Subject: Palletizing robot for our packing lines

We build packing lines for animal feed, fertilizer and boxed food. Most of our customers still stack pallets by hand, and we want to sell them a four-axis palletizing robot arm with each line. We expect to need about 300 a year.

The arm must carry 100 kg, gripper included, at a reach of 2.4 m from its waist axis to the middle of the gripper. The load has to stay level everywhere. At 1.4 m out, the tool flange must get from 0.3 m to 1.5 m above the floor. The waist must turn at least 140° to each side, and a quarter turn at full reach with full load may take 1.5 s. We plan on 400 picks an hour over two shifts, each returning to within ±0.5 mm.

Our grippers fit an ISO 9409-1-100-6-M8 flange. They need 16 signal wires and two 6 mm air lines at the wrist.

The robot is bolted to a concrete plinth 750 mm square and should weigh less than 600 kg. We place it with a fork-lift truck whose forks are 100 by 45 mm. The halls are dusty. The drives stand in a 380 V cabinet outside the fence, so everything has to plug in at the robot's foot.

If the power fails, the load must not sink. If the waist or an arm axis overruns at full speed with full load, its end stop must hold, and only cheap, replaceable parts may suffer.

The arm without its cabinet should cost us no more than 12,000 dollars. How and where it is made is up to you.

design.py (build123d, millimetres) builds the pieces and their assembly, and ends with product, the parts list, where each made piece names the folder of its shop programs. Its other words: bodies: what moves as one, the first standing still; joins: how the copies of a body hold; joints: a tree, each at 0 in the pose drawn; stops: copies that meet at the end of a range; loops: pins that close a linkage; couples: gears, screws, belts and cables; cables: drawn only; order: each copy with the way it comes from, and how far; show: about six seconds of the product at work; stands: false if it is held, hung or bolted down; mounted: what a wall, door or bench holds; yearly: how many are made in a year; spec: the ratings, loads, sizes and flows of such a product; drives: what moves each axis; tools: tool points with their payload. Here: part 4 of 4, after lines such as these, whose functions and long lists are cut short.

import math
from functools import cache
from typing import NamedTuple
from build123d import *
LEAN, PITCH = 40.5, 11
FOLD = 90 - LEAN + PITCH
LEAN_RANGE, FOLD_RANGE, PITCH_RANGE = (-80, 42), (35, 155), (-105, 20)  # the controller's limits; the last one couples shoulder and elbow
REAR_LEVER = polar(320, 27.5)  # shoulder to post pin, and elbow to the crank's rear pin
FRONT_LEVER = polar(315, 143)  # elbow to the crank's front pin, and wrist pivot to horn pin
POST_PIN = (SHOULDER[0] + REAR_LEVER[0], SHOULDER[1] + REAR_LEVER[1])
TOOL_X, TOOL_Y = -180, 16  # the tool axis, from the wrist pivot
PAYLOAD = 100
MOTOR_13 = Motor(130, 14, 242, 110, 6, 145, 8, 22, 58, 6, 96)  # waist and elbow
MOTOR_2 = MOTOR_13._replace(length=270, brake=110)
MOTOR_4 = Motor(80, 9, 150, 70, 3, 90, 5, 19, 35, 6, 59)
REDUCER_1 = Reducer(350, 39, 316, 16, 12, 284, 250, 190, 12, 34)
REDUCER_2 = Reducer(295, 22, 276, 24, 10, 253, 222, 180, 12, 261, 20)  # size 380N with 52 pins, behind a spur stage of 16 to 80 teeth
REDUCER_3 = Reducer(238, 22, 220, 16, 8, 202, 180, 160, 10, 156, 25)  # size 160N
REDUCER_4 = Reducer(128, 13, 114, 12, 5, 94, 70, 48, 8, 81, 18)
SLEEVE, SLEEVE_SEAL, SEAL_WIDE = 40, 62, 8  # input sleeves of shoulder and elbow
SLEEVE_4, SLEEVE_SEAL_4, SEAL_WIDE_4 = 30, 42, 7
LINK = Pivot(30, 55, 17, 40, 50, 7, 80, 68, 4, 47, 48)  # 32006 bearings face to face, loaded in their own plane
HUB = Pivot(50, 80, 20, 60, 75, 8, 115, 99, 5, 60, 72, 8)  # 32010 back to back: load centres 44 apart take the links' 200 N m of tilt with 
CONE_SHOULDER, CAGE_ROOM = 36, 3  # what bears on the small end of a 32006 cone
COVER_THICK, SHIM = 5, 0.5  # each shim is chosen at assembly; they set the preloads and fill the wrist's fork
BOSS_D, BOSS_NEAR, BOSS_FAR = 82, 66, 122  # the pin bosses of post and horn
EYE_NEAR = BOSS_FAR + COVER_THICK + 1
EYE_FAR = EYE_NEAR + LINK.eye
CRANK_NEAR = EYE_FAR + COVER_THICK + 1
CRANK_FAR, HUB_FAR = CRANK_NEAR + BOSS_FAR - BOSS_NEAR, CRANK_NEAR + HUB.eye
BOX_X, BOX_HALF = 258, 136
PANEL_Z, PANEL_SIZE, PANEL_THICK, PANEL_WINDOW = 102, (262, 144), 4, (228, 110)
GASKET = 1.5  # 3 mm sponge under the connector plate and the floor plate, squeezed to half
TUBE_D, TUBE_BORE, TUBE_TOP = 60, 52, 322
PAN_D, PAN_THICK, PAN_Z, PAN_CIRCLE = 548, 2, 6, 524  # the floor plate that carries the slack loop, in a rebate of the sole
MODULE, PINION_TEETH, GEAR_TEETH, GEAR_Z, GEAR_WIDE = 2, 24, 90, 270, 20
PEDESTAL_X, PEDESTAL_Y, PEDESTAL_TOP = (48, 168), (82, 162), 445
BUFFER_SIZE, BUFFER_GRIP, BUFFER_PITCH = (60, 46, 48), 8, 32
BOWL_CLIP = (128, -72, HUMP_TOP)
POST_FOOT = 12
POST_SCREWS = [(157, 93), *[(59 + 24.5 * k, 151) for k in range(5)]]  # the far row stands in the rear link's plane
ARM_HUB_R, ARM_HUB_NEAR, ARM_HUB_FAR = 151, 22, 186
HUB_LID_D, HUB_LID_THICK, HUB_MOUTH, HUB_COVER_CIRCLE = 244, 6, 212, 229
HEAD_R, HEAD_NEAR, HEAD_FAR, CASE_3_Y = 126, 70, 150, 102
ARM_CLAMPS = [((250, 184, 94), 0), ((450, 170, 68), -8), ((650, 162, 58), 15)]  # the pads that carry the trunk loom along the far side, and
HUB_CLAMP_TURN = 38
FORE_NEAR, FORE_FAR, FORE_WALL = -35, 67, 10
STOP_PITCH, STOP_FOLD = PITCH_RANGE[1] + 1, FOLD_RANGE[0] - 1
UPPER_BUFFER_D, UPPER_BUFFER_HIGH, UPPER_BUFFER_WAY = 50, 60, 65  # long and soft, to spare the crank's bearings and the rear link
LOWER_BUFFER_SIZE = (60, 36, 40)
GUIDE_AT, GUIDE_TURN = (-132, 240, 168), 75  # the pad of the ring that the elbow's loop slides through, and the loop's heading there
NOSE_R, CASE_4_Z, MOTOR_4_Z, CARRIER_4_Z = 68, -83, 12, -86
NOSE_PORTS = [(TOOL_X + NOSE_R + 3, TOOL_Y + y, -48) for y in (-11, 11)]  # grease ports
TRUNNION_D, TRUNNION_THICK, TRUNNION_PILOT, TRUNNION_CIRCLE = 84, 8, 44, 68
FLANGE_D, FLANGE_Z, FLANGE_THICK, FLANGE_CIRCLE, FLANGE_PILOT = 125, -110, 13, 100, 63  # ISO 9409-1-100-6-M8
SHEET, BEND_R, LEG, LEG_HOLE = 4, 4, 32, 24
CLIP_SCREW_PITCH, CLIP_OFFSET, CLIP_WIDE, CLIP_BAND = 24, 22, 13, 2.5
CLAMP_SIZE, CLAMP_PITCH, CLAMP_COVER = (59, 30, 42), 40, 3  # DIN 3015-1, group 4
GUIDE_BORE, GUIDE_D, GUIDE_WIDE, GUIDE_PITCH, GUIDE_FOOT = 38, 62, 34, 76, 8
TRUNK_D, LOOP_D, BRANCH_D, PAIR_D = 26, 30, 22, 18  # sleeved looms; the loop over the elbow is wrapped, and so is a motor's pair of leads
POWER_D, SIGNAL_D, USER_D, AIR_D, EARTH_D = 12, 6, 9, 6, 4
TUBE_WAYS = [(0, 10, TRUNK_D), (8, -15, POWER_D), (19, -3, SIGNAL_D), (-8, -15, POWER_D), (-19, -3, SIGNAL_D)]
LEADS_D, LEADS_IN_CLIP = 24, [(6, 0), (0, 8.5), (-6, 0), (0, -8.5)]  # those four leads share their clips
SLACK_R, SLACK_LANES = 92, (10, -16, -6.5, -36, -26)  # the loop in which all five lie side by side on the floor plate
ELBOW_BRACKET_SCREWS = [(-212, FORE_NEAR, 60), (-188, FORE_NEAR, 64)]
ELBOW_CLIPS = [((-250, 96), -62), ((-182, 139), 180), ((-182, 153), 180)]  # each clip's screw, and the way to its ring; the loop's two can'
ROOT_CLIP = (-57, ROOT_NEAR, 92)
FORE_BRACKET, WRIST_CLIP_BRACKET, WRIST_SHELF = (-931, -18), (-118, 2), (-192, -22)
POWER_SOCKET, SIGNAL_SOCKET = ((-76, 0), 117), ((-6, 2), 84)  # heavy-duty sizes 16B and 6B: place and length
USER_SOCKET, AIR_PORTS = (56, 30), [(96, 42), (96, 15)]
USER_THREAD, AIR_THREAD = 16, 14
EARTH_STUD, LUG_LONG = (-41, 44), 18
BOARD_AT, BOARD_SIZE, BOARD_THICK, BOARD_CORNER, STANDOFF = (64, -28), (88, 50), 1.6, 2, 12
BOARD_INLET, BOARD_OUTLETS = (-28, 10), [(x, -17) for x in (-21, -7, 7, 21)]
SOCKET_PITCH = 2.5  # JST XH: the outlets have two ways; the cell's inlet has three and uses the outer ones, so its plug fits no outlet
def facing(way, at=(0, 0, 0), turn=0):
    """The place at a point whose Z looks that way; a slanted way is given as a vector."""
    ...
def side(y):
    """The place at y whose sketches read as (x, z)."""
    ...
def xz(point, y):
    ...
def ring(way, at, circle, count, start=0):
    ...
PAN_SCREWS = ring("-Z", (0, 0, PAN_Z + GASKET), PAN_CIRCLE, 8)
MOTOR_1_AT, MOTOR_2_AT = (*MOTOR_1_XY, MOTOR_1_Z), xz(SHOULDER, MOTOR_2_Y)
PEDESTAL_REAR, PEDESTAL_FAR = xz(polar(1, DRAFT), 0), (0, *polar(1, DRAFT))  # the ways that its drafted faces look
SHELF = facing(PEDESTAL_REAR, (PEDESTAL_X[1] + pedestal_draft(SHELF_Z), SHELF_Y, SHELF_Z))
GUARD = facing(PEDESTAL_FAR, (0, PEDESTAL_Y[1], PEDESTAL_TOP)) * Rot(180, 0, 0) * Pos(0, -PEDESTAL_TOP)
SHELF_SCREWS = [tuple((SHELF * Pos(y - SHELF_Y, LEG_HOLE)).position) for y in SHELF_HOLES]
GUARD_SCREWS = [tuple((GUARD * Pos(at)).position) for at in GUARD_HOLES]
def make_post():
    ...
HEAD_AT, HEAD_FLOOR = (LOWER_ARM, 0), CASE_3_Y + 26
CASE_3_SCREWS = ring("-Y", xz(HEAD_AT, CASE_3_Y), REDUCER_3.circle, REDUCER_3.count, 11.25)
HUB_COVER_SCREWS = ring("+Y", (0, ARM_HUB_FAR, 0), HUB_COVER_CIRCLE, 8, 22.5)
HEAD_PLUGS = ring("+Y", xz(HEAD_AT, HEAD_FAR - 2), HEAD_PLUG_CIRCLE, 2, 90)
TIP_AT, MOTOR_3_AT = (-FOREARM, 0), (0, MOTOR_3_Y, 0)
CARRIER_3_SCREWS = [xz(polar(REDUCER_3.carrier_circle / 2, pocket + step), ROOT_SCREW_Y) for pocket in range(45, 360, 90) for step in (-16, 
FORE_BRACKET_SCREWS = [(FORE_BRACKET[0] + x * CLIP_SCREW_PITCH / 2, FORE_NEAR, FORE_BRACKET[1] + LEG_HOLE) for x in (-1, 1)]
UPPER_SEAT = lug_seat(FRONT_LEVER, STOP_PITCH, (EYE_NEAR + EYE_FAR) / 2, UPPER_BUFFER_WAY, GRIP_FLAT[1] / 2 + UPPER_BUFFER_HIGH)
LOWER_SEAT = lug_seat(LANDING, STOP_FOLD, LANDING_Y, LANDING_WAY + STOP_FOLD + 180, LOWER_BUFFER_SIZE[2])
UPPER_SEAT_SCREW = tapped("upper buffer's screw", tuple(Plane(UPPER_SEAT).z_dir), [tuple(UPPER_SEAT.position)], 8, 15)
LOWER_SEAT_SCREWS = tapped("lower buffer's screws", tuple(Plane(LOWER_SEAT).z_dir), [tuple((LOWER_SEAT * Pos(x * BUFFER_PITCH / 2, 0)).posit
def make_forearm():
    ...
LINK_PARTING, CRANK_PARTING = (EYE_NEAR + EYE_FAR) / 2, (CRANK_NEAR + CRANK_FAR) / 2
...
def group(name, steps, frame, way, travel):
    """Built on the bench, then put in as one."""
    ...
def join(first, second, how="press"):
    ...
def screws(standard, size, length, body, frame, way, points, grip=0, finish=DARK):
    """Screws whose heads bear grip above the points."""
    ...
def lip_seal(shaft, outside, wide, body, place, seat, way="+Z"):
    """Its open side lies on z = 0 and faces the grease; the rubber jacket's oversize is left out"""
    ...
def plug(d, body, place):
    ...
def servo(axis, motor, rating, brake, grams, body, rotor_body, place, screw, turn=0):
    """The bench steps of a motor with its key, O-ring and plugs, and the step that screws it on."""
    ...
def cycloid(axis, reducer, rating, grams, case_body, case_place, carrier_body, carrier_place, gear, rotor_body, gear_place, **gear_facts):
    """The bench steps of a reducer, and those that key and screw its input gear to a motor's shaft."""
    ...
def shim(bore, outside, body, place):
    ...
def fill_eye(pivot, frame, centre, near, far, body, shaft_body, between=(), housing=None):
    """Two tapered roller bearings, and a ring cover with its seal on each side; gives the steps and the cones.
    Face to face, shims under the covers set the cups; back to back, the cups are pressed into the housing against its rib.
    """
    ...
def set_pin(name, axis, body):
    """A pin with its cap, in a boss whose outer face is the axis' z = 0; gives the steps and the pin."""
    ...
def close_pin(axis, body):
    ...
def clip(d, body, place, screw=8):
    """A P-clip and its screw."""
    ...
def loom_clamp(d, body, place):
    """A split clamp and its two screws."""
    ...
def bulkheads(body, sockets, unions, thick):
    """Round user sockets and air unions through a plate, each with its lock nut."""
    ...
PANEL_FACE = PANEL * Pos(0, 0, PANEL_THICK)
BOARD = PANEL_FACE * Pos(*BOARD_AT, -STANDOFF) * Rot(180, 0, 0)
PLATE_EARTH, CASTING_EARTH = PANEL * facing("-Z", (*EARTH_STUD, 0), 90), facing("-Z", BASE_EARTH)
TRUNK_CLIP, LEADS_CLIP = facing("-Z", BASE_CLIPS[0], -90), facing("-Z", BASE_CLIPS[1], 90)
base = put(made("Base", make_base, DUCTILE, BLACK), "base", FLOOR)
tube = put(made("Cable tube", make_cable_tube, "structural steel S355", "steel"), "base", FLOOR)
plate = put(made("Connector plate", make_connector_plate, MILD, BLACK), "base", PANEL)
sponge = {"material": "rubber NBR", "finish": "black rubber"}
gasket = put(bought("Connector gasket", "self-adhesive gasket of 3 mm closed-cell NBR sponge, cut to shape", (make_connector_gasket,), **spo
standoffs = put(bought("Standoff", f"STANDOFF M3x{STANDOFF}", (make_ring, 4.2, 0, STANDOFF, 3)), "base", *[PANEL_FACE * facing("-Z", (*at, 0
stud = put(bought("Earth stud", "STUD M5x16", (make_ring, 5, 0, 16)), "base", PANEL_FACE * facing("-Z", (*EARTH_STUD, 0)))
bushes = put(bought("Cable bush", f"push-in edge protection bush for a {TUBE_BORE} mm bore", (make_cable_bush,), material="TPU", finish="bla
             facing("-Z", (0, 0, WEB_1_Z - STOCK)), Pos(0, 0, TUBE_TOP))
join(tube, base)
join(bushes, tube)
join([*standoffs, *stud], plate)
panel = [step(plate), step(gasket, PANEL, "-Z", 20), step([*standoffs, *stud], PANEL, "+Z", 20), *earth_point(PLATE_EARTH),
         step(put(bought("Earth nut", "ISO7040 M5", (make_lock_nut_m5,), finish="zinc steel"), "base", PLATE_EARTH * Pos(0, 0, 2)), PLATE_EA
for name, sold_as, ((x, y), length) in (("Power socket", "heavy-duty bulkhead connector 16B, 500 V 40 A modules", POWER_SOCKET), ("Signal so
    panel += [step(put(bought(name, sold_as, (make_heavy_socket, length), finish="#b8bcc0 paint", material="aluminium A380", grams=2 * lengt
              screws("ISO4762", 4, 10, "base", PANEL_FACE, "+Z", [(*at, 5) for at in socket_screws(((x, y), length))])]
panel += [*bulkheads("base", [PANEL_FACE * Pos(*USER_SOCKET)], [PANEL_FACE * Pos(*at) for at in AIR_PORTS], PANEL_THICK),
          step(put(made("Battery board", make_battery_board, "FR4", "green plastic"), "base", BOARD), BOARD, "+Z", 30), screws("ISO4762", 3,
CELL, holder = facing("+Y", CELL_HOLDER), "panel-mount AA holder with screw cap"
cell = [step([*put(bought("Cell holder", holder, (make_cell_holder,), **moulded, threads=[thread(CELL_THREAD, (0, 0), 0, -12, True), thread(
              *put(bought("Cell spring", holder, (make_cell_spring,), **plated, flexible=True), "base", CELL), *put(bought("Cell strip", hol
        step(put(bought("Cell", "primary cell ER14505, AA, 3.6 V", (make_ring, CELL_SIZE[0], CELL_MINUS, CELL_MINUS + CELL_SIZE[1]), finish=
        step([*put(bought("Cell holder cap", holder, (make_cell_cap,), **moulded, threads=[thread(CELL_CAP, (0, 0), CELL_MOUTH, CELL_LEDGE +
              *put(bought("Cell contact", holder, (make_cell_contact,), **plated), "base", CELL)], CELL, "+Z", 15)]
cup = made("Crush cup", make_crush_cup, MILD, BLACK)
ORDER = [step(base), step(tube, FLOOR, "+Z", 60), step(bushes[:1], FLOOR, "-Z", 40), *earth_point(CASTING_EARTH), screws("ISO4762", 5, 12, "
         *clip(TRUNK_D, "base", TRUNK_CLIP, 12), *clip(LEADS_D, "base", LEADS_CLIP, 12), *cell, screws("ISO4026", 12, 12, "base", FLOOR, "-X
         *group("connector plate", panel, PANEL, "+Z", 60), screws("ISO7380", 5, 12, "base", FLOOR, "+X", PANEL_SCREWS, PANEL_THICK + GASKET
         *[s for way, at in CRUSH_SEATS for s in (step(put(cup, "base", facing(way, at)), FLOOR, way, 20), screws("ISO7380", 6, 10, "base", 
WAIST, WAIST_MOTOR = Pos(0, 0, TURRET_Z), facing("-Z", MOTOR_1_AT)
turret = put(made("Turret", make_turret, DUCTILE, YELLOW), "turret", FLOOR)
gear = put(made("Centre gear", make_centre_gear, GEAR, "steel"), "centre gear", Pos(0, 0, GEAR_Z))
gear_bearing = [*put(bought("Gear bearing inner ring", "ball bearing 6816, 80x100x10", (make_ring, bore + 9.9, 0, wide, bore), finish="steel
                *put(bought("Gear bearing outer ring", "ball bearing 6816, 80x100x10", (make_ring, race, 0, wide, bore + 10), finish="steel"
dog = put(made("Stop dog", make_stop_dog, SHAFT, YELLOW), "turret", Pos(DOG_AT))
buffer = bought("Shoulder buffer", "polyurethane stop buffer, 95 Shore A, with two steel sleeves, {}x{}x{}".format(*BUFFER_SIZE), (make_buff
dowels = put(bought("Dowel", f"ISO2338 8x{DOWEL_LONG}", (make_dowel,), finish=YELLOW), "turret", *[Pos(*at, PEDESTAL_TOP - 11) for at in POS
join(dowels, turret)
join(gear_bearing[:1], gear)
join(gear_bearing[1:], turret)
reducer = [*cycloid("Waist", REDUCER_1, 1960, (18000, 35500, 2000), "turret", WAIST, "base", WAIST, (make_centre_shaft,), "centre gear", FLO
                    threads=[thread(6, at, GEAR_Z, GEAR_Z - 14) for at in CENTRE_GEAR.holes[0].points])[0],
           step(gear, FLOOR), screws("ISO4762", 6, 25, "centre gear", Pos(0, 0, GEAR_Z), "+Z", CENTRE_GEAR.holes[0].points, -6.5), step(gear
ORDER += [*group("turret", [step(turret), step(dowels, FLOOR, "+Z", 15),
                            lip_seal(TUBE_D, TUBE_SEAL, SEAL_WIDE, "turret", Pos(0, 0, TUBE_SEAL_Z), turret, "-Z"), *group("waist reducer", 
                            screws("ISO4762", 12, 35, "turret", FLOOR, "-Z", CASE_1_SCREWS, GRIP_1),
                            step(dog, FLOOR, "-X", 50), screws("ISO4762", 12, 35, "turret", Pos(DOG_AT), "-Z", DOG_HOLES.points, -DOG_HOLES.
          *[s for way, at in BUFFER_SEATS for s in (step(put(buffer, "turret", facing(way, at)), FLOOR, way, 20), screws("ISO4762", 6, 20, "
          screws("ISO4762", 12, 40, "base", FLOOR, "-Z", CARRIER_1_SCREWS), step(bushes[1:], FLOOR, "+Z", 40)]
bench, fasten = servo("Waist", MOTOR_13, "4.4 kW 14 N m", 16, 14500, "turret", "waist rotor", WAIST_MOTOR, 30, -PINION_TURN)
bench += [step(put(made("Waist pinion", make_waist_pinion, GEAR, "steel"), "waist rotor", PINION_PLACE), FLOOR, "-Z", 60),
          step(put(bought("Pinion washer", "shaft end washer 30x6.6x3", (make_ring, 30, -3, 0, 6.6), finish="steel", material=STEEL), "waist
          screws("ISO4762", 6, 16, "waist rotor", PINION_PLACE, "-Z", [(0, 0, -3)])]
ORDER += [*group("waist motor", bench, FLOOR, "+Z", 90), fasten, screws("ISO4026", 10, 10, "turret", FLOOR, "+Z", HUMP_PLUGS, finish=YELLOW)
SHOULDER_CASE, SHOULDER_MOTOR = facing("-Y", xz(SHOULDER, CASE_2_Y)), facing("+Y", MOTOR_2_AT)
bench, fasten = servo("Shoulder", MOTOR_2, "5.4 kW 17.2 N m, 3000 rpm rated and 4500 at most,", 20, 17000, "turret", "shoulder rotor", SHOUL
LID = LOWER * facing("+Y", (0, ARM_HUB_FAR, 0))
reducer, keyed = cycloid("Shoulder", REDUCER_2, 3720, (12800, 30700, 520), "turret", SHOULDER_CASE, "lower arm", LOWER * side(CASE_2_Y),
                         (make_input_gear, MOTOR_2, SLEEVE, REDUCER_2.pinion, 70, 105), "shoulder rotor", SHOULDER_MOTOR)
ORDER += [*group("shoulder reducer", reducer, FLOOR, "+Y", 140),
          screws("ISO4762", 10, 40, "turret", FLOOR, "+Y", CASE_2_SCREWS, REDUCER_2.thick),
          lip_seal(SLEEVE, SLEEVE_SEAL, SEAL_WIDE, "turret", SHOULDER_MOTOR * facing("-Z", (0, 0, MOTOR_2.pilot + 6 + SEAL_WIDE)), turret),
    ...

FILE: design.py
ORDER += [step(put(made("Hub lid", make_hub_lid, MILD, YELLOW), "lower arm", LID), LID), screws("ISO7380", 6, 16, "lower arm", LOWER, "+Y", HUB_COVER_SCREWS, HUB_LID_THICK)]

# ---------------------------------------------------------------- elbow
ELBOW_CASE, ELBOW_MOTOR = LOWER * facing("+Y", xz(HEAD_AT, CASE_3_Y)), FORE * facing("+Y", MOTOR_3_AT, -45)
forearm = put(made("Forearm", make_forearm, ALLOY, YELLOW), "forearm", FORE)
spacer = put(made("Bearing spacer", make_bearing_spacer, STEEL, "steel"), "wrist", HAND * facing("+Y", (0, TOOL_Y - SPACER_LONG / 2, 0)))
tip, tip_cones = fill_eye(LINK, FORE, TIP_AT, FORE_NEAR, FORE_FAR, "forearm", "wrist", [step(spacer, FLOOR, "+Y", 90)])
upper_buffer = put(bought("Elbow upper buffer", f"polyurethane stop buffer, 80 Shore A, with a steel sleeve, d{UPPER_BUFFER_D}x{UPPER_BUFFER_HIGH}", (make_round_buffer,),
                          finish="black plastic", material="TPU", grams=135), "forearm", FORE * UPPER_SEAT)
lower_buffer = put(bought("Elbow lower buffer", "polyurethane stop buffer, 95 Shore A, with two steel sleeves, {}x{}x{}".format(*LOWER_BUFFER_SIZE), (make_buffer, LOWER_BUFFER_SIZE),
                          finish="black plastic", material="TPU", grams=105), "forearm", FORE * LOWER_SEAT)
elbow_stops = [s for names, holes in ((upper_buffer, UPPER_SEAT_SCREW), (lower_buffer, LOWER_SEAT_SCREWS))
               for s in (step(names, FORE, holes.way, 20), screws("ISO4762", holes.tap, 20, "forearm", FORE, holes.way, holes.points, BUFFER_GRIP))]
bench, fasten = servo("Elbow", MOTOR_13, "4.4 kW 14 N m", 16, 14500, "forearm", "elbow rotor", ELBOW_MOTOR, 30)
reducer, keyed = cycloid("Elbow", REDUCER_3, 1600, (6300, 14900, 820), "lower arm", ELBOW_CASE, "forearm", FORE * facing("+Y", (0, CASE_3_Y, 0)),
                         (make_input_gear, MOTOR_13, SLEEVE, REDUCER_3.pinion, 100, 150), "elbow rotor", ELBOW_MOTOR)
ORDER += [*group("elbow reducer", reducer, FLOOR, "-Y", 90),
          screws("ISO4762", 8, 40, "lower arm", LOWER, "-Y", CASE_3_SCREWS, REDUCER_3.thick), screws("ISO4026", 10, 10, "lower arm", LOWER, "+Y", HEAD_PLUGS, finish=YELLOW),
          *group("forearm", [step(forearm), *tip, *elbow_stops], FLOOR, "-Y", 160),
          step(put(bought("Washer M10", "ISO7089 M10", (make_ring, 20, 0, 2, 10.5), finish=YELLOW), "forearm", *[FORE * facing("-Y", at) for at in CARRIER_3_SCREWS]), FLOOR, "-Y", 40),
          screws("ISO4762", 10, 35, "forearm", FORE, "-Y", CARRIER_3_SCREWS, 2, YELLOW),
          lip_seal(SLEEVE, SLEEVE_SEAL, SEAL_WIDE, "forearm", ELBOW_MOTOR * facing("-Z", (0, 0, MOTOR_13.pilot + 6 + SEAL_WIDE)), forearm), *group("elbow motor", bench + keyed, FLOOR, "-Y", 170), fasten]

# ---------------------------------------------------------------- wrist and tool flange
FLANGE_CASE, FLANGE_MOTOR, FLANGE = HAND * Pos(tool_axis(CASE_4_Z)), HAND * facing("-Z", tool_axis(MOTOR_4_Z), 90), HAND * Pos(tool_axis(FLANGE_Z))
HORN_AXIS = HAND * facing("+Y", xz(FRONT_LEVER, BOSS_NEAR))
housing = put(made("Wrist housing", make_wrist_housing, ALLOY, YELLOW), "wrist", HAND)
horn, horn_pin = set_pin("horn pin", HORN_AXIS, "wrist")
bench, fasten = servo("Flange", MOTOR_4, "750 W 2.4 N m", 3.2, 3600, "wrist", "flange rotor", FLANGE_MOTOR, 20)
reducer, keyed = cycloid("Flange", REDUCER_4, 245, (1000, 1200, 250), "wrist", FLANGE_CASE, "flange", FLANGE_CASE, (make_input_gear, MOTOR_4, SLEEVE_4, REDUCER_4.pinion, 64, 76), "flange rotor", FLANGE_MOTOR)
wrist = [step(housing), *horn, *group("flange reducer", reducer, FLOOR, "-Z", 100),
         screws("ISO4762", 5, 25, "wrist", HAND, "-Z", CASE_4_SCREWS, GRIP_4, YELLOW), screws("ISO4026", 8, 12, "flange", FLANGE_CASE, "-Z", [(0, 0, OUTLET_4_Z)]),
         screws("ISO4026", 6, 6, "wrist", HAND, "+X", NOSE_PORTS, finish=YELLOW),
         lip_seal(SLEEVE_4, SLEEVE_SEAL_4, SEAL_WIDE_4, "wrist", FLANGE_MOTOR * facing("-Z", (0, 0, MOTOR_4.pilot + 4 + SEAL_WIDE_4)), housing), *group("flange motor", bench + keyed, FLOOR, "+Z", 300), fasten,
         step(put(made("Tool flange", make_tool_flange, STEEL, DARK), "flange", FLANGE), FLOOR, "-Z", 30), screws("ISO4762", 8, 20, "flange", FLANGE, "-Z", TOOL_FLANGE.holes[2].points, -8.5)]
ORDER += group("wrist", wrist, FLOOR, "-X", 120)
for (way, y), cone in zip(CHEEKS, tip_cones):
    face = HAND * facing(way, (0, y, 0))
    trunnion = put(made("Trunnion", make_trunnion, SHAFT, YELLOW), "wrist", face * Rot(180, 0, 0))
    join([cone], trunnion)
    filler = shim(LINK.bore, CONE_SHOULDER, "wrist", face * Pos(0, 0, -TRUNNION_SHOULDER))  # chosen so that the fork nips the stack by 0.05
    ORDER += [*group(f"trunnion {way}", [step(trunnion), step(filler, face, "-Z", 30)], face, "+Z", 90),
              screws("ISO10642", 5, 20, "wrist", face, "+Z", ring("+Z", (0, 0, TRUNNION_THICK), TRUNNION_CIRCLE, 6), finish=YELLOW)]

# ---------------------------------------------------------------- post, links and crank
POST_AXIS, STUB = facing("+Y", xz(POST_PIN, BOSS_NEAR)), LOWER * facing("+Y", xz(HEAD_AT, HEAD_FAR))
CRANK_AXES = [CRANK * facing("-Y", xz(lever, CRANK_FAR)) for lever in (REAR_LEVER, FRONT_LEVER)]
post, post_pin = set_pin("post pin", POST_AXIS, "turret")
stub = put(made("Crank stub", make_crank_stub, SHAFT, "steel"), "lower arm", STUB)
ORDER += [step(put(made("Link post", make_post, DUCTILE, YELLOW), "turret", FLOOR), FLOOR, "+Z", 25),
          screws("ISO4762", 8, 25, "turret", FLOOR, "+Z", [(*at, PEDESTAL_TOP) for at in POST_SCREWS], POST_FOOT, YELLOW), *post,
          step(stub, STUB, "+Z", 20), screws("ISO4762", 10, 30, "lower arm", STUB, "+Z", CRANK_STUB.holes[0].points)]
(rear_set, rear_pin), (front_set, front_pin) = (set_pin(name, axis, "crank") for name, axis in zip(("crank rear pin", "crank front pin"), CRANK_AXES))

for name, make, material, frame, eyes, holders in (("Rear link", make_rear_link, IRON, REAR, REAR_EYES, (("turret", post_pin), ("crank", rear_pin))),
                                                   ("Upper link", make_upper_link, ALLOY, UPPER, UPPER_EYES, (("crank", front_pin), ("wrist", horn_pin)))):
    bench = [step(put(made(name, make, material, YELLOW), name.lower(), frame))]
    if frame is REAR:
        bench.append(screws("ISO4026", 8, 12, "rear link", REAR, "+Y", REAR_LINK_JIG[0].points, -0.5, YELLOW))
    for eye, (holder, pin) in zip(eyes, holders):
        steps, cones = fill_eye(LINK, frame, eye, EYE_NEAR, EYE_FAR, name.lower(), holder)
        join(cones, pin)
        bench += steps
    ORDER += group(name.lower(), bench, FLOOR, "+Y", 90)
crank = put(made("Bell crank", make_crank, ALLOY, YELLOW), "crank", CRANK)
hub, _ = fill_eye(HUB, CRANK, (0, 0), CRANK_NEAR, HUB_FAR, "crank", "lower arm", housing=crank)
STUB_CAP = STUB * Pos(0, 0, STUB_END + SHIM)
# The crank slides onto its stub; then each pin goes in by itself, drawn into its cones by studs through the end plate, which backs them.
ORDER += [*close_pin(POST_AXIS, "turret"), *close_pin(HORN_AXIS, "wrist"),
          *group("crank", [step(crank), *hub], FLOOR, "+Y", 110), step(shim(HUB.bore - 10, HUB.bore, "lower arm", STUB * Pos(0, 0, STUB_END)), STUB, "+Z", 20),
          step(put(made("Crank end plate", make_crank_end_plate, STEEL, YELLOW), "lower arm", STUB_CAP), STUB, "+Z", 20), screws("ISO4762", 6, 16, "lower arm", STUB_CAP, "+Z", HUB_END_PLATE.holes[0].points, -6.5, YELLOW),
          *rear_set, *close_pin(CRANK_AXES[0], "crank"), *front_set, *close_pin(CRANK_AXES[1], "crank")]

# ---------------------------------------------------------------- brackets and clips
ELBOW_PLATE = FORE * side(FORE_NEAR)
TURRET_CLIP = Pos(BOWL_CLIP)
FORE_ANGLE, WRIST_ANGLE, WRIST_PORTS = FORE * facing("-Y", xz(FORE_BRACKET, FORE_NEAR)), HAND * facing("-Y", xz(WRIST_CLIP_BRACKET, CHEEKS[0][1]), -90), HAND * facing("-Y", xz(WRIST_SHELF, CHEEKS[0][1]))
SHELF_CLIPS = [SHELF * facing("+Y", (x, SHEET, z), -90) for x, z, _ in TURRET_SHELF.taps]
ELBOW_CLIP_PLACES = [ELBOW_PLATE * Pos(*at, SHEET) * Rot(0, 0, angle) for at, angle in ELBOW_CLIPS]
FORE_CLIP, WRIST_CLIP = FORE_ANGLE * facing("+Y", (0, SHEET, LEG_HOLE), -90), WRIST_ANGLE * facing("-Y", (0, 0, LEG_HOLE + CLIP_OFFSET), -90)
ROOT_CLIP_PLACE, GUIDE = FORE * facing("-Y", ROOT_CLIP, 100), CRANK * facing("+Y", GUIDE_AT, -90 - GUIDE_TURN)
HUB_CLAMP, *TRUNK_CLAMPS, LOOP_CLAMP = (LOWER * facing("+Y", at, -90 - heading) for at, heading in (((0, ARM_HUB_FAR + HUB_LID_THICK, 0), HUB_CLAMP_TURN), *ARM_CLAMPS))
WRIST_SOCKETS = [WRIST_PORTS * facing("-Y", (x, 0, z)) for x, z, _ in SOCKET_SHELF.eyes]
USER_PLUG = WRIST_SOCKETS[0] * facing("-Z", (0, 0, -18))
guide = bought("Loom guide", f"split glide-through holder for a dress pack, {GUIDE_BORE} mm bore", (make_loom_guide,), finish="black plastic", material="PA6", grams=55)
dust_cap = put(bought("Dust cap", "dust cap with strap and ring for a round socket", (make_dust_cap,), finish="black rubber", material="rubber NBR"), "wrist", WRIST_SOCKETS[0])
angle = made("Clip bracket", make_clip_bracket, MILD, YELLOW)
ORDER += [step(put(made("Turret shelf", make_turret_shelf, MILD, YELLOW), "turret", SHELF), SHELF), screws("ISO7380", 5, 12, "turret", FLOOR, PEDESTAL_REAR, SHELF_SCREWS, SHEET),
          *[s for place in SHELF_CLIPS for s in clip(TRUNK_D, "turret", place)], *clip(LEADS_D, "turret", TURRET_CLIP, 12),
          step(put(made("Cable guard", make_cable_guard, MILD, YELLOW), "turret", GUARD * Pos(0, 0, -SHEET)), GUARD, "-Z"), screws("ISO7380", 5, 12, "turret", FLOOR, PEDESTAL_FAR, GUARD_SCREWS, SHEET),
          step(put(made("Elbow bracket", make_elbow_bracket, MILD, YELLOW), "forearm", ELBOW_PLATE), FLOOR, "-Y"), screws("ISO7380", 5, 12, "forearm", FORE, "-Y", ELBOW_BRACKET_SCREWS, SHEET),
          *[s for d, place in zip((BRANCH_D, LOOP_D, LOOP_D), ELBOW_CLIP_PLACES) for s in clip(d, "forearm", place)], *clip(PAIR_D, "forearm", ROOT_CLIP_PLACE, 12),
          *[s for place in (HUB_CLAMP, *TRUNK_CLAMPS) for s in loom_clamp(TRUNK_D, "lower arm", place)], *loom_clamp(LOOP_D, "lower arm", LOOP_CLAMP),
          step(put(guide, "crank", GUIDE), GUIDE, "+Z", 20), screws("ISO4762", 6, 20, "crank", GUIDE, "+Z", ring("+Z", (0, 0, GUIDE_FOOT), GUIDE_PITCH, 2)),
          step(put(angle, "forearm", FORE_ANGLE), FLOOR, "-Y"), screws("ISO7380", 5, 12, "forearm", FORE, "-Y", FORE_BRACKET_SCREWS, SHEET), *clip(BRANCH_D, "forearm", FORE_CLIP),
          step(put(angle, "wrist", WRIST_ANGLE), FLOOR, "-Y"), screws("ISO7380", 5, 12, "wrist", HAND, "-Y", WRIST_CLIP_SCREWS, SHEET), *clip(BRANCH_D, "wrist", WRIST_CLIP),
          step(put(made("Socket shelf", make_socket_shelf, MILD, YELLOW), "wrist", WRIST_PORTS), FLOOR, "-Y"), screws("ISO7380", 5, 12, "wrist", HAND, "-Y", WRIST_SHELF_SCREWS, SHEET),
          *bulkheads("wrist", WRIST_SOCKETS[:1], WRIST_SOCKETS[1:], SHEET), step([plug(USER_THREAD, "wrist", USER_PLUG)], FLOOR, "+Z", 12), {"put": dust_cap, "in_place": "opened"}]
join(dust_cap, ["User socket-2"])
# The floor plate goes on once the harness is laid in the base.
ORDER += [step(put(bought("Floor gasket", "self-adhesive ring gasket of 3 mm closed-cell NBR sponge, cut to shape", (make_floor_gasket,), **sponge, grams=18), "base", Pos(0, 0, PAN_Z)), FLOOR, "-Z", 20),
          step(put(made("Floor plate", make_floor_plate, MILD, BLACK), "base", Pos(0, 0, PAN_Z - PAN_THICK)), FLOOR, "-Z", 20), screws("ISO7380", 5, 12, "base", FLOOR, "-Z", PAN_SCREWS, PAN_THICK + GASKET)]

# ---------------------------------------------------------------- harness
SLEEVED, LEAD_BLACK, AIR_BLUE, EARTH_GREEN = "#8b9096 plastic", "black rubber", "#2a8fd0 plastic", "#5fae2e plastic"
SOCKET_BACK = BOX_X + GASKET + PANEL_THICK - 21


def via(body, frame, *stops):
    """Points of a cable's way, each with its direction, in a link's own frame."""
    return [[body, point(frame, at), heading(frame, way)] for at, way in stops]


def in_clip(body, place, d, way, above=0):
    return via(body, place * Pos(0, 0, above), (clip_centre(d), way))


def in_clamp(place):
    return via("lower arm", place, ((0, 0, CLAMP_SIZE[2] / 2), "+Y"))


def into_plug(body, place, motor, which):
    x, y, z, _, length = motor_sockets(motor)[which]
    return via(body, place, ((x, y, z + length + 4), "-Z"), ((x, y, z + length - 7), "-Z"))


def from_socket(socket, z):
    return via("base", FLOOR, ((SOCKET_BACK, socket[0][0], PANEL_Z + z), "-X"))


def up_the_waist(way):
    """From the clips under the base's web, round the slack loop on the floor plate and up the cable tube."""
    (x, y, d), lane, r = TUBE_WAYS[way], SLACK_LANES[way], SLACK_R
    z = PAN_Z + d / 2
    return via("base", FLOOR, ((0.7 * lane, -124 - 0.7 * lane, z + 40), (-1, -1.3, -0.9)), ((-r, -2 * r - lane, z), "-X"), ((-2 * r - lane, -r, z), "+Y"), ((-r, lane, z), "+X"),
               ((x, y, PAN_Z + TRUNK_D / 2 + r), "+Z"), ((x, y, TUBE_TOP), "+Z"))


def motor_lead(socket, z, way):
    """A lead of the waist or the shoulder, from its socket to the clip in the turret."""
    (x, y, _), (aside, above) = TUBE_WAYS[way], LEADS_IN_CLIP[way - 1]
    return [*from_socket(socket, z), *in_clip("base", LEADS_CLIP * Pos(aside, 0), LEADS_D, "+Y", above), *up_the_waist(way),
            *via("turret", FLOOR, ((66, y - 4, 388 - x), "+X"), ((130 - aside, y - 12, 348 - x / 2), (0.55, -0.45, -0.7))), *in_clip("turret", TURRET_CLIP * Pos(-aside, 0), LEADS_D, "-Y", above)]


def to_elbow_motor(above=0):
    return [*SPLIT, *via("forearm", FORE, ((-140, -50, 79), (1, 0.1, -0.1))), *in_clip("forearm", ROOT_CLIP_PLACE, PAIR_D, "-Y", above),
            *via("forearm", FORE, ((8, -36 - above, 112), (0.9, -0.3, -0.3)))]


def to_shoulder_motor(above=0):
    return via("turret", Pos(0, 0, above), ((134, -152, 356), (-0.5, -0.75, 0.4)), ((34, -206, 415), (-0.85, -0.15, 0.5)), ((-36, -202, 448), (-0.9, 0.15, 0.25)))


def into_lug(place):
    x, _, z = LUG_BARREL
    return via("base", place * Pos(0, 0, 1), ((x + 3, 0, z), "-X"), ((x - 6, 0, z), "-X"))


def air_bridge(body, first, second):
    """A drop-shaped loop from one union into the other."""
    across = (first.inverse() * second).position
    bulge = across.normalized() * 5.5
    stops = [((0, 0, 6), "+Z"), ((0, 0, 17), "+Z"), (Vector(0, 0, 42) - bulge, "+Z"), (Vector(0, 0, 60.5) + across / 2, tuple(across)),
             (Vector(0, 0, 42) + across + bulge, "-Z"), (Vector(0, 0, 17) + across, "-Z"), (Vector(0, 0, 6) + across, "-Z")]
    return via(body, first, *stops)


def cable(d, finish, *ways):
    return {"d": d, "finish": finish, "through": [stop for way in ways for stop in way]}


LOOP_END, SPLIT = (in_clip("forearm", place, LOOP_D, "+Y") for place in ELBOW_CLIP_PLACES[:0:-1])
LOOM_END, BREAKOUT = ((-169, -96, 71), (-0.85, 0.15, 0.5)), ((-164, -96, 73), (-1, 0.15, 0.3))
TRUNK_MOUTH = ((160, -82, 93), (-1, -0.08, 0.2))  # where the sleeve gathers its leads
CABLES = [
    # the trunk loom: elbow and flange motors, their encoders, user cores and air
    # between its clips in base and turret each cable is over a metre long, so the waist twists it by 150 degrees a metre at most
    # from the shelf, 650 hang free to a clamp on the shoulder's axis: they touch nothing and bend to 90 at the least; then it is clamped along the arm's far side
    cable(TRUNK_D, SLEEVED, from_socket(POWER_SOCKET, -22), via("base", FLOOR, TRUNK_MOUTH), in_clip("base", TRUNK_CLIP, TRUNK_D, "-Y"), up_the_waist(0),
          via("turret", FLOOR, ((86, 22, 408), (1, 0.15, 0)), ((187, 62, 361), (0.65, 0.35, -0.7))), *[in_clip("turret", place, TRUNK_D, "+Y") for place in SHELF_CLIPS],
          via("turret", FLOOR, ((173, 305, 276), (-0.85, 0.5, -0.25)), ((-58, 264, 281), (-0.5, -0.7, 0.5))), *map(in_clamp, (HUB_CLAMP, *TRUNK_CLAMPS, LOOP_CLAMP))),
    # Its wrapped loop over the elbow is 1,550 long. It slides in the crank's ring, which holds it off the crank's edge and feeds the slack behind the arm into the arch.
    # With bends of 90, a pick at the floor takes 1,400, and the furthest corner of the two ranges 1,480. The other points on arm and crank only give its shape
    cable(LOOP_D, SLEEVED, in_clamp(LOOP_CLAMP), via("lower arm", LOWER, ((786, 318, 19), (-0.05, 1, -0.45)), ((890, 492, 64), (0.75, 0.1, 0.7))),
          via("crank", CRANK, ((-152, 394, 79), (-0.2, -1, 0.1))), via("crank", GUIDE, (GUIDE_CENTRE, (0, 1, -0.2))),
          via("crank", CRANK, ((-99, 238, 230), (0.6, -0.55, 0.55)), ((78, 127, 278), (0.45, -0.85, 0.3)), ((80, 30, 315), (-0.4, -0.85, 0.3))),
          via("forearm", CRANK, ((-89, -60, 298), (-0.9, 0.15, -0.4))), LOOP_END, SPLIT),
    # the branch along the forearm to the wrist
    cable(BRANCH_D, SLEEVED, SPLIT, in_clip("forearm", ELBOW_CLIP_PLACES[0], BRANCH_D, (0.25, -1, 0)),
          via("forearm", FORE, ((-420, -52, 14), (-1, 0, -0.17)), ((-660, -56, -5), "-X")), in_clip("forearm", FORE_CLIP, BRANCH_D, "-Y"),
          via("wrist", HAND, ((38, -108, -60), (-0.6, -0.25, -0.75)), ((-30, -120, -96), "-X")), in_clip("wrist", WRIST_CLIP, BRANCH_D, "-Y"), via("wrist", HAND, LOOM_END)),
    # elbow motor and brake; elbow encoder
    *[cable(d, LEAD_BLACK, to_elbow_motor(above), into_plug("forearm", ELBOW_MOTOR, MOTOR_13, which)) for d, which, above in ((POWER_D, 0, -2.5), (SIGNAL_D, 1, 5.5))],
    # waist motor and brake; waist encoder
    cable(POWER_D, LEAD_BLACK, motor_lead(POWER_SOCKET, 8, 1), via("turret", FLOOR, ((122, -122, 358), (-0.4, -0.35, 0.85))), into_plug("turret", WAIST_MOTOR, MOTOR_13, 0)),
    cable(SIGNAL_D, LEAD_BLACK, motor_lead(SIGNAL_SOCKET, -18, 2), via("turret", FLOOR, ((134, -100, 364), (-0.5, -0.1, 0.85))), into_plug("turret", WAIST_MOTOR, MOTOR_13, 1)),
    # shoulder motor and brake; shoulder encoder
    *[cable(TUBE_WAYS[way][2], finish, motor_lead(socket, z, way), to_shoulder_motor(above), into_plug("turret", SHOULDER_MOTOR, MOTOR_2, which))
      for finish, socket, z, way, above, which in ((SLEEVED, POWER_SOCKET, 24, 3, -2.5, 0), (LEAD_BLACK, SIGNAL_SOCKET, 18, 4, 5.5, 1))],
    # the sleeves round those pairs and round the wrist's user services
    cable(PAIR_D, SLEEVED, to_elbow_motor()), cable(PAIR_D, SLEEVED, to_shoulder_motor()), cable(PAIR_D, SLEEVED, via("wrist", HAND, BREAKOUT, ((-194, -101, 66), (-0.8, -0.1, -0.55)))),
    # elbow encoder and flange encoder, from the signal socket into the trunk
    *[cable(SIGNAL_D, LEAD_BLACK, from_socket(SIGNAL_SOCKET, z), via("base", FLOOR, ((208, -42, PANEL_Z + z - 6), (-0.4, -1, -0.1)), TRUNK_MOUTH)) for z in (-6, 6)],
    # at the wrist: flange motor and brake, flange encoder, user cores, air
    *[cable(SIGNAL_D, LEAD_BLACK, via("wrist", HAND, ((-140, -100, 46), (-0.6, 0.45, 0.5)), ((x, -62, 56), (-0.2, 1, 0))), into_plug("wrist", FLANGE_MOTOR, MOTOR_4, which)) for which, x in ((0, -186), (1, -168))],
    cable(USER_D, LEAD_BLACK, via("wrist", HAND, BREAKOUT), via("wrist", USER_PLUG, ((0, 0, 46), "-Z"), ((0, 0, 35), "-Z"))),
    *[cable(AIR_D, AIR_BLUE, via("wrist", HAND, BREAKOUT, ((x, -102, z), way)), via("wrist", place, ((0, 0, -18), "+Z"), ((0, 0, -6), "+Z")))
      for place, x, z, way in zip(WRIST_SOCKETS[1:], (-196, -193), (48, 47), ((0.1, -0.1, -1), (0.2, -0.1, -1)))],
    # the air unions are bridged, which keeps dust out until a supply and a gripper are fitted
    *[cable(AIR_D, AIR_BLUE, air_bridge(body, first, second))
      for body, first, second in (("wrist", *WRIST_SOCKETS[1:]), ("base", *[PANEL_FACE * Pos(*at) for at in AIR_PORTS]))],
    # behind the connector plate: user cores and air into the trunk, the cell's back-up pairs to the encoder leads, and earth to the plate and the base
    *[cable(d, finish, via("base", PANEL_FACE, ((*at, -12), "-Z"), ((*at, -19), "-Z"), ((at[0] - reach, at[1] - 4, -19 - reach), (-1, -0.3, 0))), via("base", FLOOR, ((196, -20, 90), (-0.2, -1, -0.3)), TRUNK_MOUTH))
      for d, finish, at, reach in ((USER_D, LEAD_BLACK, USER_SOCKET, 32), *[(AIR_D, AIR_BLUE, at, 21) for at in AIR_PORTS])],
    *[cable(3, "red plastic", via("base", BOARD, ((*at, BOARD_THICK + 1), "+Z"), ((*at, 14), "+Z")), via("base", FLOOR, *[((SOCKET_BACK - back, SIGNAL_SOCKET[0][0] + 9, PANEL_Z + 8 * k - 12), "+X") for back in (14, 0)]))
      for k, at in enumerate(BOARD_OUTLETS)],
    # the cell's minus and plus, from the holder's tags to the board
    *[cable(1.5, finish, via("base", CELL, ((tag, 0, CELL_TAGS + 1), "-Z"), ((tag, 0, CELL_TAGS - 6), "-Z")), via("base", BOARD * Pos(pole, 0), ((*BOARD_INLET, 14), "-Z"), ((*BOARD_INLET, BOARD_THICK + 1), "-Z")))
      for finish, tag, pole in (("black plastic", -5.2, SOCKET_PITCH), ("red plastic", 8, -SOCKET_PITCH))],
    cable(EARTH_D, EARTH_GREEN, from_socket(POWER_SOCKET, -38), via("base", FLOOR, ((SOCKET_BACK - 22, -58, PANEL_Z - 36), (0, 1, 0.2)), ((BOX_X - 12, EARTH_STUD[0], PANEL_Z - 6), (0.6, 0, 1))), into_lug(PLATE_EARTH)),
    cable(EARTH_D, EARTH_GREEN, from_socket(POWER_SOCKET, 37), via("base", FLOOR, ((206, -50, 138), (-0.5, 1, -0.05)), ((176, 6, 116), (-0.8, 0.6, -0.3))), into_lug(CASTING_EARTH))]


if __name__ == "__main__":
    assembly = Compound(children=[
        *copies("Base"),  # Base
        *copies("Cable tube"),  # Cable tube
        *copies("Connector plate"),  # Connector plate
        *copies("Battery board"),  # Battery board
        *copies("Crush cup"),  # Crush cup
        *copies("Turret"),  # Turret
        *copies("Centre gear"),  # Centre gear
        *copies("Stop dog"),  # Stop dog
        *copies("Waist pinion"),  # Waist pinion
        *copies("Lower arm"),  # Lower arm
        *copies("Hub lid"),  # Hub lid
        *copies("Forearm"),  # Forearm
        *copies("Bearing spacer"),  # Bearing spacer
        *copies("Bearing cover"),  # Bearing cover
        *copies("Wrist housing"),  # Wrist housing
        *copies("Pivot pin"),  # Pivot pin
        *copies("Pivot cap"),  # Pivot cap
        *copies("Tool flange"),  # Tool flange
        *copies("Trunnion"),  # Trunnion
        *copies("Crank stub"),  # Crank stub
        *copies("Link post"),  # Link post
        *copies("Rear link"),  # Rear link
        *copies("Upper link"),  # Upper link
        *copies("Bell crank"),  # Bell crank
        *copies("Crank cover"),  # Crank cover
        *copies("End plate"),  # End plate
        *copies("Crank end plate"),  # Crank end plate
        *copies("Clip bracket"),  # Clip bracket
        *copies("Turret shelf"),  # Turret shelf
        *copies("Cable guard"),  # Cable guard
        *copies("Elbow bracket"),  # Elbow bracket
        *copies("Socket shelf"),  # Socket shelf
        *copies("Floor plate"),  # Floor plate
        *copies("Connector gasket"),  # Connector gasket
        *copies("Floor gasket"),  # Floor gasket
        *copies("Standoff"),  # Standoff
        *copies("Earth stud"),  # Earth stud
        *copies("Cable bush"),  # Cable bush
        *copies("Toothed washer"),  # Toothed washer
        *copies("Earth lug"),  # Earth lug
        *copies("Earth nut"),  # Earth nut
        *copies("Power socket"),  # Power socket
        *copies("Cap screw M4x10"),  # Cap screw M4x10
        *copies("Signal socket"),  # Signal socket
        *copies("User socket"),  # User socket
        *copies("Lock nut M16"),  # Lock nut M16
        *copies("Air union"),  # Air union
        *copies("Lock nut M14"),  # Lock nut M14
        *copies("Cap screw M3x8"),  # Cap screw M3x8
        *copies("Cell holder"),  # Cell holder
        *copies("Cell spring"),  # Cell spring
        *copies("Cell strip"),  # Cell strip
        *copies("Cell"),  # Cell
        *copies("Cell holder cap"),  # Cell holder cap
        *copies("Cell contact"),  # Cell contact
        *copies("Cap screw M5x12"),  # Cap screw M5x12
        *copies("Clip 26"),  # Clip 26
        *copies("Button screw M4x12"),  # Button screw M4x12
        *copies("Clip 24"),  # Clip 24
        *copies("Screw plug M12x12"),  # Screw plug M12x12
        *copies("Button screw M5x12"),  # Button screw M5x12
        *copies("Button screw M6x10"),  # Button screw M6x10
        *copies("Gear bearing inner ring"),  # Gear bearing inner ring
        *copies("Gear bearing outer ring"),  # Gear bearing outer ring
        *copies("Shoulder buffer"),  # Shoulder buffer
        *copies("Waist reducer case"),  # Waist reducer case
        *copies("Waist reducer carrier"),  # Waist reducer carrier
        *copies("Waist input gear"),  # Waist input gear
        *copies("O-ring 281x2"),  # O-ring 281x2
        *copies("O-ring 68x2"),  # O-ring 68x2
        *copies("O-ring 9x2"),  # O-ring 9x2
        *copies("Cap screw M6x25"),  # Cap screw M6x25
        *copies("Lip seal 60x75x8"),  # Lip seal 60x75x8
        *copies("Cap screw M12x35"),  # Cap screw M12x35
        *copies("Cap screw M6x20"),  # Cap screw M6x20
        *copies("Cap screw M12x40"),  # Cap screw M12x40
        *copies("Waist motor case"),  # Waist motor case
        *copies("Waist motor stator"),  # Waist motor stator
        *copies("Waist motor brake"),  # Waist motor brake
        *copies("Waist motor encoder"),  # Waist motor encoder
        *copies("Waist motor bearing"),  # Waist motor bearing
        *copies("Waist motor rotor"),  # Waist motor rotor
        *copies("Key 6x6x42"),  # Key 6x6x42
        *copies("O-ring 114x2"),  # O-ring 114x2
        *copies("Plug M23"),  # Plug M23
        *copies("Plug M17"),  # Plug M17
        *copies("Cap screw M8x30"),  # Cap screw M8x30
        *copies("Pinion washer"),  # Pinion washer
        *copies("Cap screw M6x16"),  # Cap screw M6x16
        *copies("Painted screw plug M10x10"),  # Painted screw plug M10x10
        *copies("Shoulder motor case"),  # Shoulder motor case
        *copies("Shoulder motor stator"),  # Shoulder motor stator
        *copies("Shoulder motor brake"),  # Shoulder motor brake
        *copies("Shoulder motor encoder"),  # Shoulder motor encoder
        *copies("Shoulder motor bearing"),  # Shoulder motor bearing
        *copies("Shoulder motor rotor"),  # Shoulder motor rotor
        *copies("Shoulder reducer case"),  # Shoulder reducer case
        *copies("Shoulder reducer carrier"),  # Shoulder reducer carrier
        *copies("Shoulder input gear"),  # Shoulder input gear
        *copies("O-ring 250x2"),  # O-ring 250x2
        *copies("O-ring 110x2"),  # O-ring 110x2
        *copies("Cap screw M6x45"),  # Cap screw M6x45
        *copies("Cap screw M10x40"),  # Cap screw M10x40
        *copies("Lip seal 40x62x8"),  # Lip seal 40x62x8
        *copies("Washer M12"),  # Washer M12
        *copies("Cap screw M12x45"),  # Cap screw M12x45
        *copies("Button screw M6x16"),  # Button screw M6x16
        *copies("Bearing cone 32006"),  # Bearing cone 32006
        *copies("Bearing cup 32006"),  # Bearing cup 32006
        *copies("Shim 48x55x0.5"),  # Shim 48x55x0.5
        *copies("Painted sunk screw M4x12"),  # Painted sunk screw M4x12
        *copies("Lip seal 40x50x7"),  # Lip seal 40x50x7
        *copies("Elbow upper buffer"),  # Elbow upper buffer
        *copies("Elbow lower buffer"),  # Elbow lower buffer
        *copies("Elbow motor case"),  # Elbow motor case
        *copies("Elbow motor stator"),  # Elbow motor stator
        *copies("Elbow motor brake"),  # Elbow motor brake
        *copies("Elbow motor encoder"),  # Elbow motor encoder
        *copies("Elbow motor bearing"),  # Elbow motor bearing
        *copies("Elbow motor rotor"),  # Elbow motor rotor
        *copies("Elbow reducer case"),  # Elbow reducer case
        *copies("Elbow reducer carrier"),  # Elbow reducer carrier
        *copies("Elbow input gear"),  # Elbow input gear
        *copies("O-ring 199x2"),  # O-ring 199x2
        *copies("O-ring 60x2"),  # O-ring 60x2
        *copies("Cap screw M8x40"),  # Cap screw M8x40
        *copies("Washer M10"),  # Washer M10
        *copies("Painted cap screw M10x35"),  # Painted cap screw M10x35
        *copies("Painted sunk screw M5x20"),  # Painted sunk screw M5x20
        *copies("Painted sunk screw M5x16"),  # Painted sunk screw M5x16
        *copies("Flange motor case"),  # Flange motor case
        *copies("Flange motor stator"),  # Flange motor stator
        *copies("Flange motor brake"),  # Flange motor brake
        *copies("Flange motor encoder"),  # Flange motor encoder
        *copies("Flange motor bearing"),  # Flange motor bearing
        *copies("Flange motor rotor"),  # Flange motor rotor
        *copies("Key 6x6x22"),  # Key 6x6x22
        *copies("O-ring 74x2"),  # O-ring 74x2
        *copies("Plug M15"),  # Plug M15
        *copies("Cap screw M5x20"),  # Cap screw M5x20
        *copies("Flange reducer case"),  # Flange reducer case
        *copies("Flange reducer carrier"),  # Flange reducer carrier
        *copies("Flange input gear"),  # Flange input gear
        *copies("O-ring 91x2"),  # O-ring 91x2
        *copies("Painted cap screw M5x25"),  # Painted cap screw M5x25
        *copies("Screw plug M8x12"),  # Screw plug M8x12
        *copies("Painted screw plug M6x6"),  # Painted screw plug M6x6
        *copies("Lip seal 30x42x7"),  # Lip seal 30x42x7
        *copies("Cap screw M8x20"),  # Cap screw M8x20
        *copies("Shim 30x36x0.5"),  # Shim 30x36x0.5
        *copies("Dowel"),  # Dowel
        *copies("Painted cap screw M8x25"),  # Painted cap screw M8x25
        *copies("Cap screw M10x30"),  # Cap screw M10x30
        *copies("Painted screw plug M8x12"),  # Painted screw plug M8x12
        *copies("Bearing cone 32010"),  # Bearing cone 32010
        *copies("Bearing cup 32010"),  # Bearing cup 32010
        *copies("Painted cap screw M4x16"),  # Painted cap screw M4x16
        *copies("Shim 40x50x0.5"),  # Shim 40x50x0.5
        *copies("Painted cap screw M6x16"),  # Painted cap screw M6x16
        *copies("Loom guide"),  # Loom guide
        *copies("Dust cap"),  # Dust cap
        *copies("Button screw M4x8"),  # Button screw M4x8
        *copies("Clip 22"),  # Clip 22
        *copies("Clip 30"),  # Clip 30
        *copies("Clip 18"),  # Clip 18
        *copies("Loom clamp 26"),  # Loom clamp 26
        *copies("Cap screw M6x60"),  # Cap screw M6x60
        *copies("Loom clamp 30"),  # Loom clamp 30
        *copies("Plug M16"),  # Plug M16
    ])


def hinge(name, on, moves, frame, at=(0, 0, 0), way="+Y", **more):
    return {"name": name, "type": "hinge", "on": on, "moves": moves, "at": point(frame, at), "axis": heading(frame, way), **more}


def drive(joint, rated, peak, speed):
    return {"joint": joint, "by": [f"{joint.title()} motor stator-1", f"{joint.title()} motor rotor-1"], "rated": rated, "peak": peak, "speed": speed, "brake": True}


def geared(joint, rotor, ratio):
    return {"follows": rotor, "drive": joint, "ratio": ratio, "between": [f"{joint.title()} input gear-1", f"{joint.title()} reducer carrier-1"], "unit": True}


HIGHEST = PITCH_RANGE[1] - PITCH  # shoulder and elbow together
REACHING = HIGHEST - (FOLD_RANGE[1] - FOLD)  # from here forward, the shoulder lets the elbow open to the upper end of its range
product = {
    "name": "Four-axis palletizing robot",
    "yearly": 300,

    "pieces": PIECES,
    "bodies": BODIES,
    "joins": JOINS,
    # The controller couples the shoulder's and the elbow's limits: the forearm stays between 20 degrees above and 105 below level, which keeps both
    # parallelograms at least 17 degrees from folding flat, and the flange stays above the floor. The front pivot turns by the sum of the two, so its range is that limit.
    "joints": [
        hinge("waist", "base", "turret", WAIST, way="+Z", range=[-160, 160]),
        hinge("shoulder", "turret", "lower arm", LOWER, range=[lean - LEAN for lean in LEAN_RANGE], after={"elbow": HIGHEST - (LEAN_RANGE[1] - LEAN)}),
        hinge("elbow", "lower arm", "forearm", FORE, range=[fold - FOLD for fold in FOLD_RANGE], after={"shoulder": REACHING}),
        hinge("wrist pivot", "forearm", "wrist", HAND),
        hinge("flange", "wrist", "flange", FLANGE, way="+Z", range=[-360, 360]),
        hinge("post pivot", "turret", "rear link", REAR, (0, LINK_PARTING, 0)),
        hinge("crank pivot", "lower arm", "crank", CRANK, (0, CRANK_PARTING, 0)),
        hinge("front pivot", "crank", "upper link", UPPER, (0, LINK_PARTING, 0), range=[pitch - PITCH for pitch in PITCH_RANGE]),
        hinge("centre gear", "turret", "centre gear", FLOOR, (0, 0, GEAR_Z), "+Z"),
        hinge("waist rotor", "turret", "waist rotor", FLOOR, MOTOR_1_AT, "+Z"),
        hinge("shoulder rotor", "turret", "shoulder rotor", FLOOR, MOTOR_2_AT),
        hinge("elbow rotor", "forearm", "elbow rotor", FORE, MOTOR_3_AT),
        hinge("flange rotor", "wrist", "flange rotor", HAND, tool_axis(MOTOR_4_Z), "+Z")],
    "stops": [{"joint": "elbow", "at": STOP_FOLD - FOLD, "between": [*lower_buffer, "Lower arm-1"]},
              {"joint": "elbow", "at": STOP_PITCH - PITCH - REACHING, "between": [*upper_buffer, "Upper link-1"]}],  # it comes earlier as the shoulder leans back
    "loops": [{"between": ["rear link", "crank"], "at": point(CRANK, xz(REAR_LEVER, LINK_PARTING)), "axis": [0, 1, 0]},
              {"between": ["upper link", "wrist"], "at": point(HAND, xz(FRONT_LEVER, LINK_PARTING)), "axis": [0, 1, 0]}],
    "couples": [geared("waist", "centre gear", -REDUCER_1.ratio),  # the carrier stands and the case turns
                {"follows": "waist rotor", "drive": "centre gear", "ratio": -GEAR_TEETH / PINION_TEETH, "between": ["Waist pinion-1", "Centre gear-1"]},
                geared("shoulder", "shoulder rotor", REDUCER_2.ratio),
                geared("elbow", "elbow rotor", REDUCER_3.ratio - 1),  # the motor rides on the carrier
                geared("flange", "flange rotor", REDUCER_4.ratio)],
    # Motor torque x ratio x 0.85, and three times that at the peak; where they are lower, the reducer's rating and 2.5 times it.
    # At full stretch, weight, harness and payload ask 3,510 N m of the shoulder (1,520 empty) and 1,370 of the elbow. The shoulder's motor is the elbow's with 23% more rotor: 17.2 N m,
    # or 3,815 at the joint, so it holds that load with 92% of its rating, and its brake holds 5,220. A cycle out loaded and back empty asks about 3,000 r.m.s.
    # Its top speed is 3,480 rpm, where its 5.4 kW still give 3,290 N m at the joint. The peaks bring each axis to speed in half a second.
    "drives": [drive("waist", 1500, 4500, 130), drive("shoulder", 3720, 9300, 80), drive("elbow", 1600, 4000, 115), drive("flange", 165, 490, 300)],
    "tools": [{"on": "Tool flange-1", "at": point(FLANGE), "payload_kg": PAYLOAD}],
    # The cabinet is left out; it holds the drives, the brake outputs and the safety relay, whose stop buttons cut the drives and drop the brakes.
    # Motor rail, 380 V three-phase from the cabinet's breaker and four drives, through the power socket: shoulder 16 A (48 A peak) and waist and elbow 13 A each (39 A peak), all 2.5 mm2,
    #   flange 3 A (9 A peak, 0.75 mm2); each lead ends in its motor's power plug.
    # Earth, from the power socket: a core in each motor's lead, and 6 mm2 each to the connector plate's stud and to the base.
    # Brake rail, 24 V 3.5 A from the cabinet's brake outputs: one pair in each of those leads.
    # Encoder rail, 5 V 0.6 A and four serial pairs from the drives, through the signal socket: one lead to each encoder plug, the elbow's and the flange's inside the trunk loom.
    # Back-up rail, 3.6 V 0.2 mA from the cell in its holder, through the battery board's 100 mA fuse and diode: one outlet for each encoder, which joins its lead at the signal socket.
    # User services: 16 cores at 24 V 2 A and two air tubes at 7 bar, from the connector plate to the wrist's shelf, inside the trunk loom.
    "cables": CABLES,
    "order": ORDER,
    "show": [{"move": {"waist": -45, "shoulder": -72, "elbow": 18}, "seconds": 1.5}, {"move": {"shoulder": -92, "elbow": 26}, "seconds": 0.7},
             {"move": {"shoulder": -50, "elbow": 22}, "seconds": 0.9}, {"move": {"waist": 115, "flange": 180, "shoulder": -80, "elbow": 70}, "seconds": 1.6},
             {"move": {"shoulder": -92, "elbow": 68}, "seconds": 0.6}, {"move": {"waist": 0, "shoulder": 0, "elbow": 0, "flange": 0}, "seconds": 1.5}],
    "stands": False,  # it is anchored by eight M16 bolts and works inside a fence
    "mounted": ["Base-1"],
    "spec": {"grams": 510000,
             "mates": [["Tool flange-1", f"PCD {FLANGE_CIRCLE}"]],
             "loads": [{"on": "Tool flange-1", "newtons": PAYLOAD * 9.81, "way": [0, 0, -1], "at": point(FLANGE)}]},
}
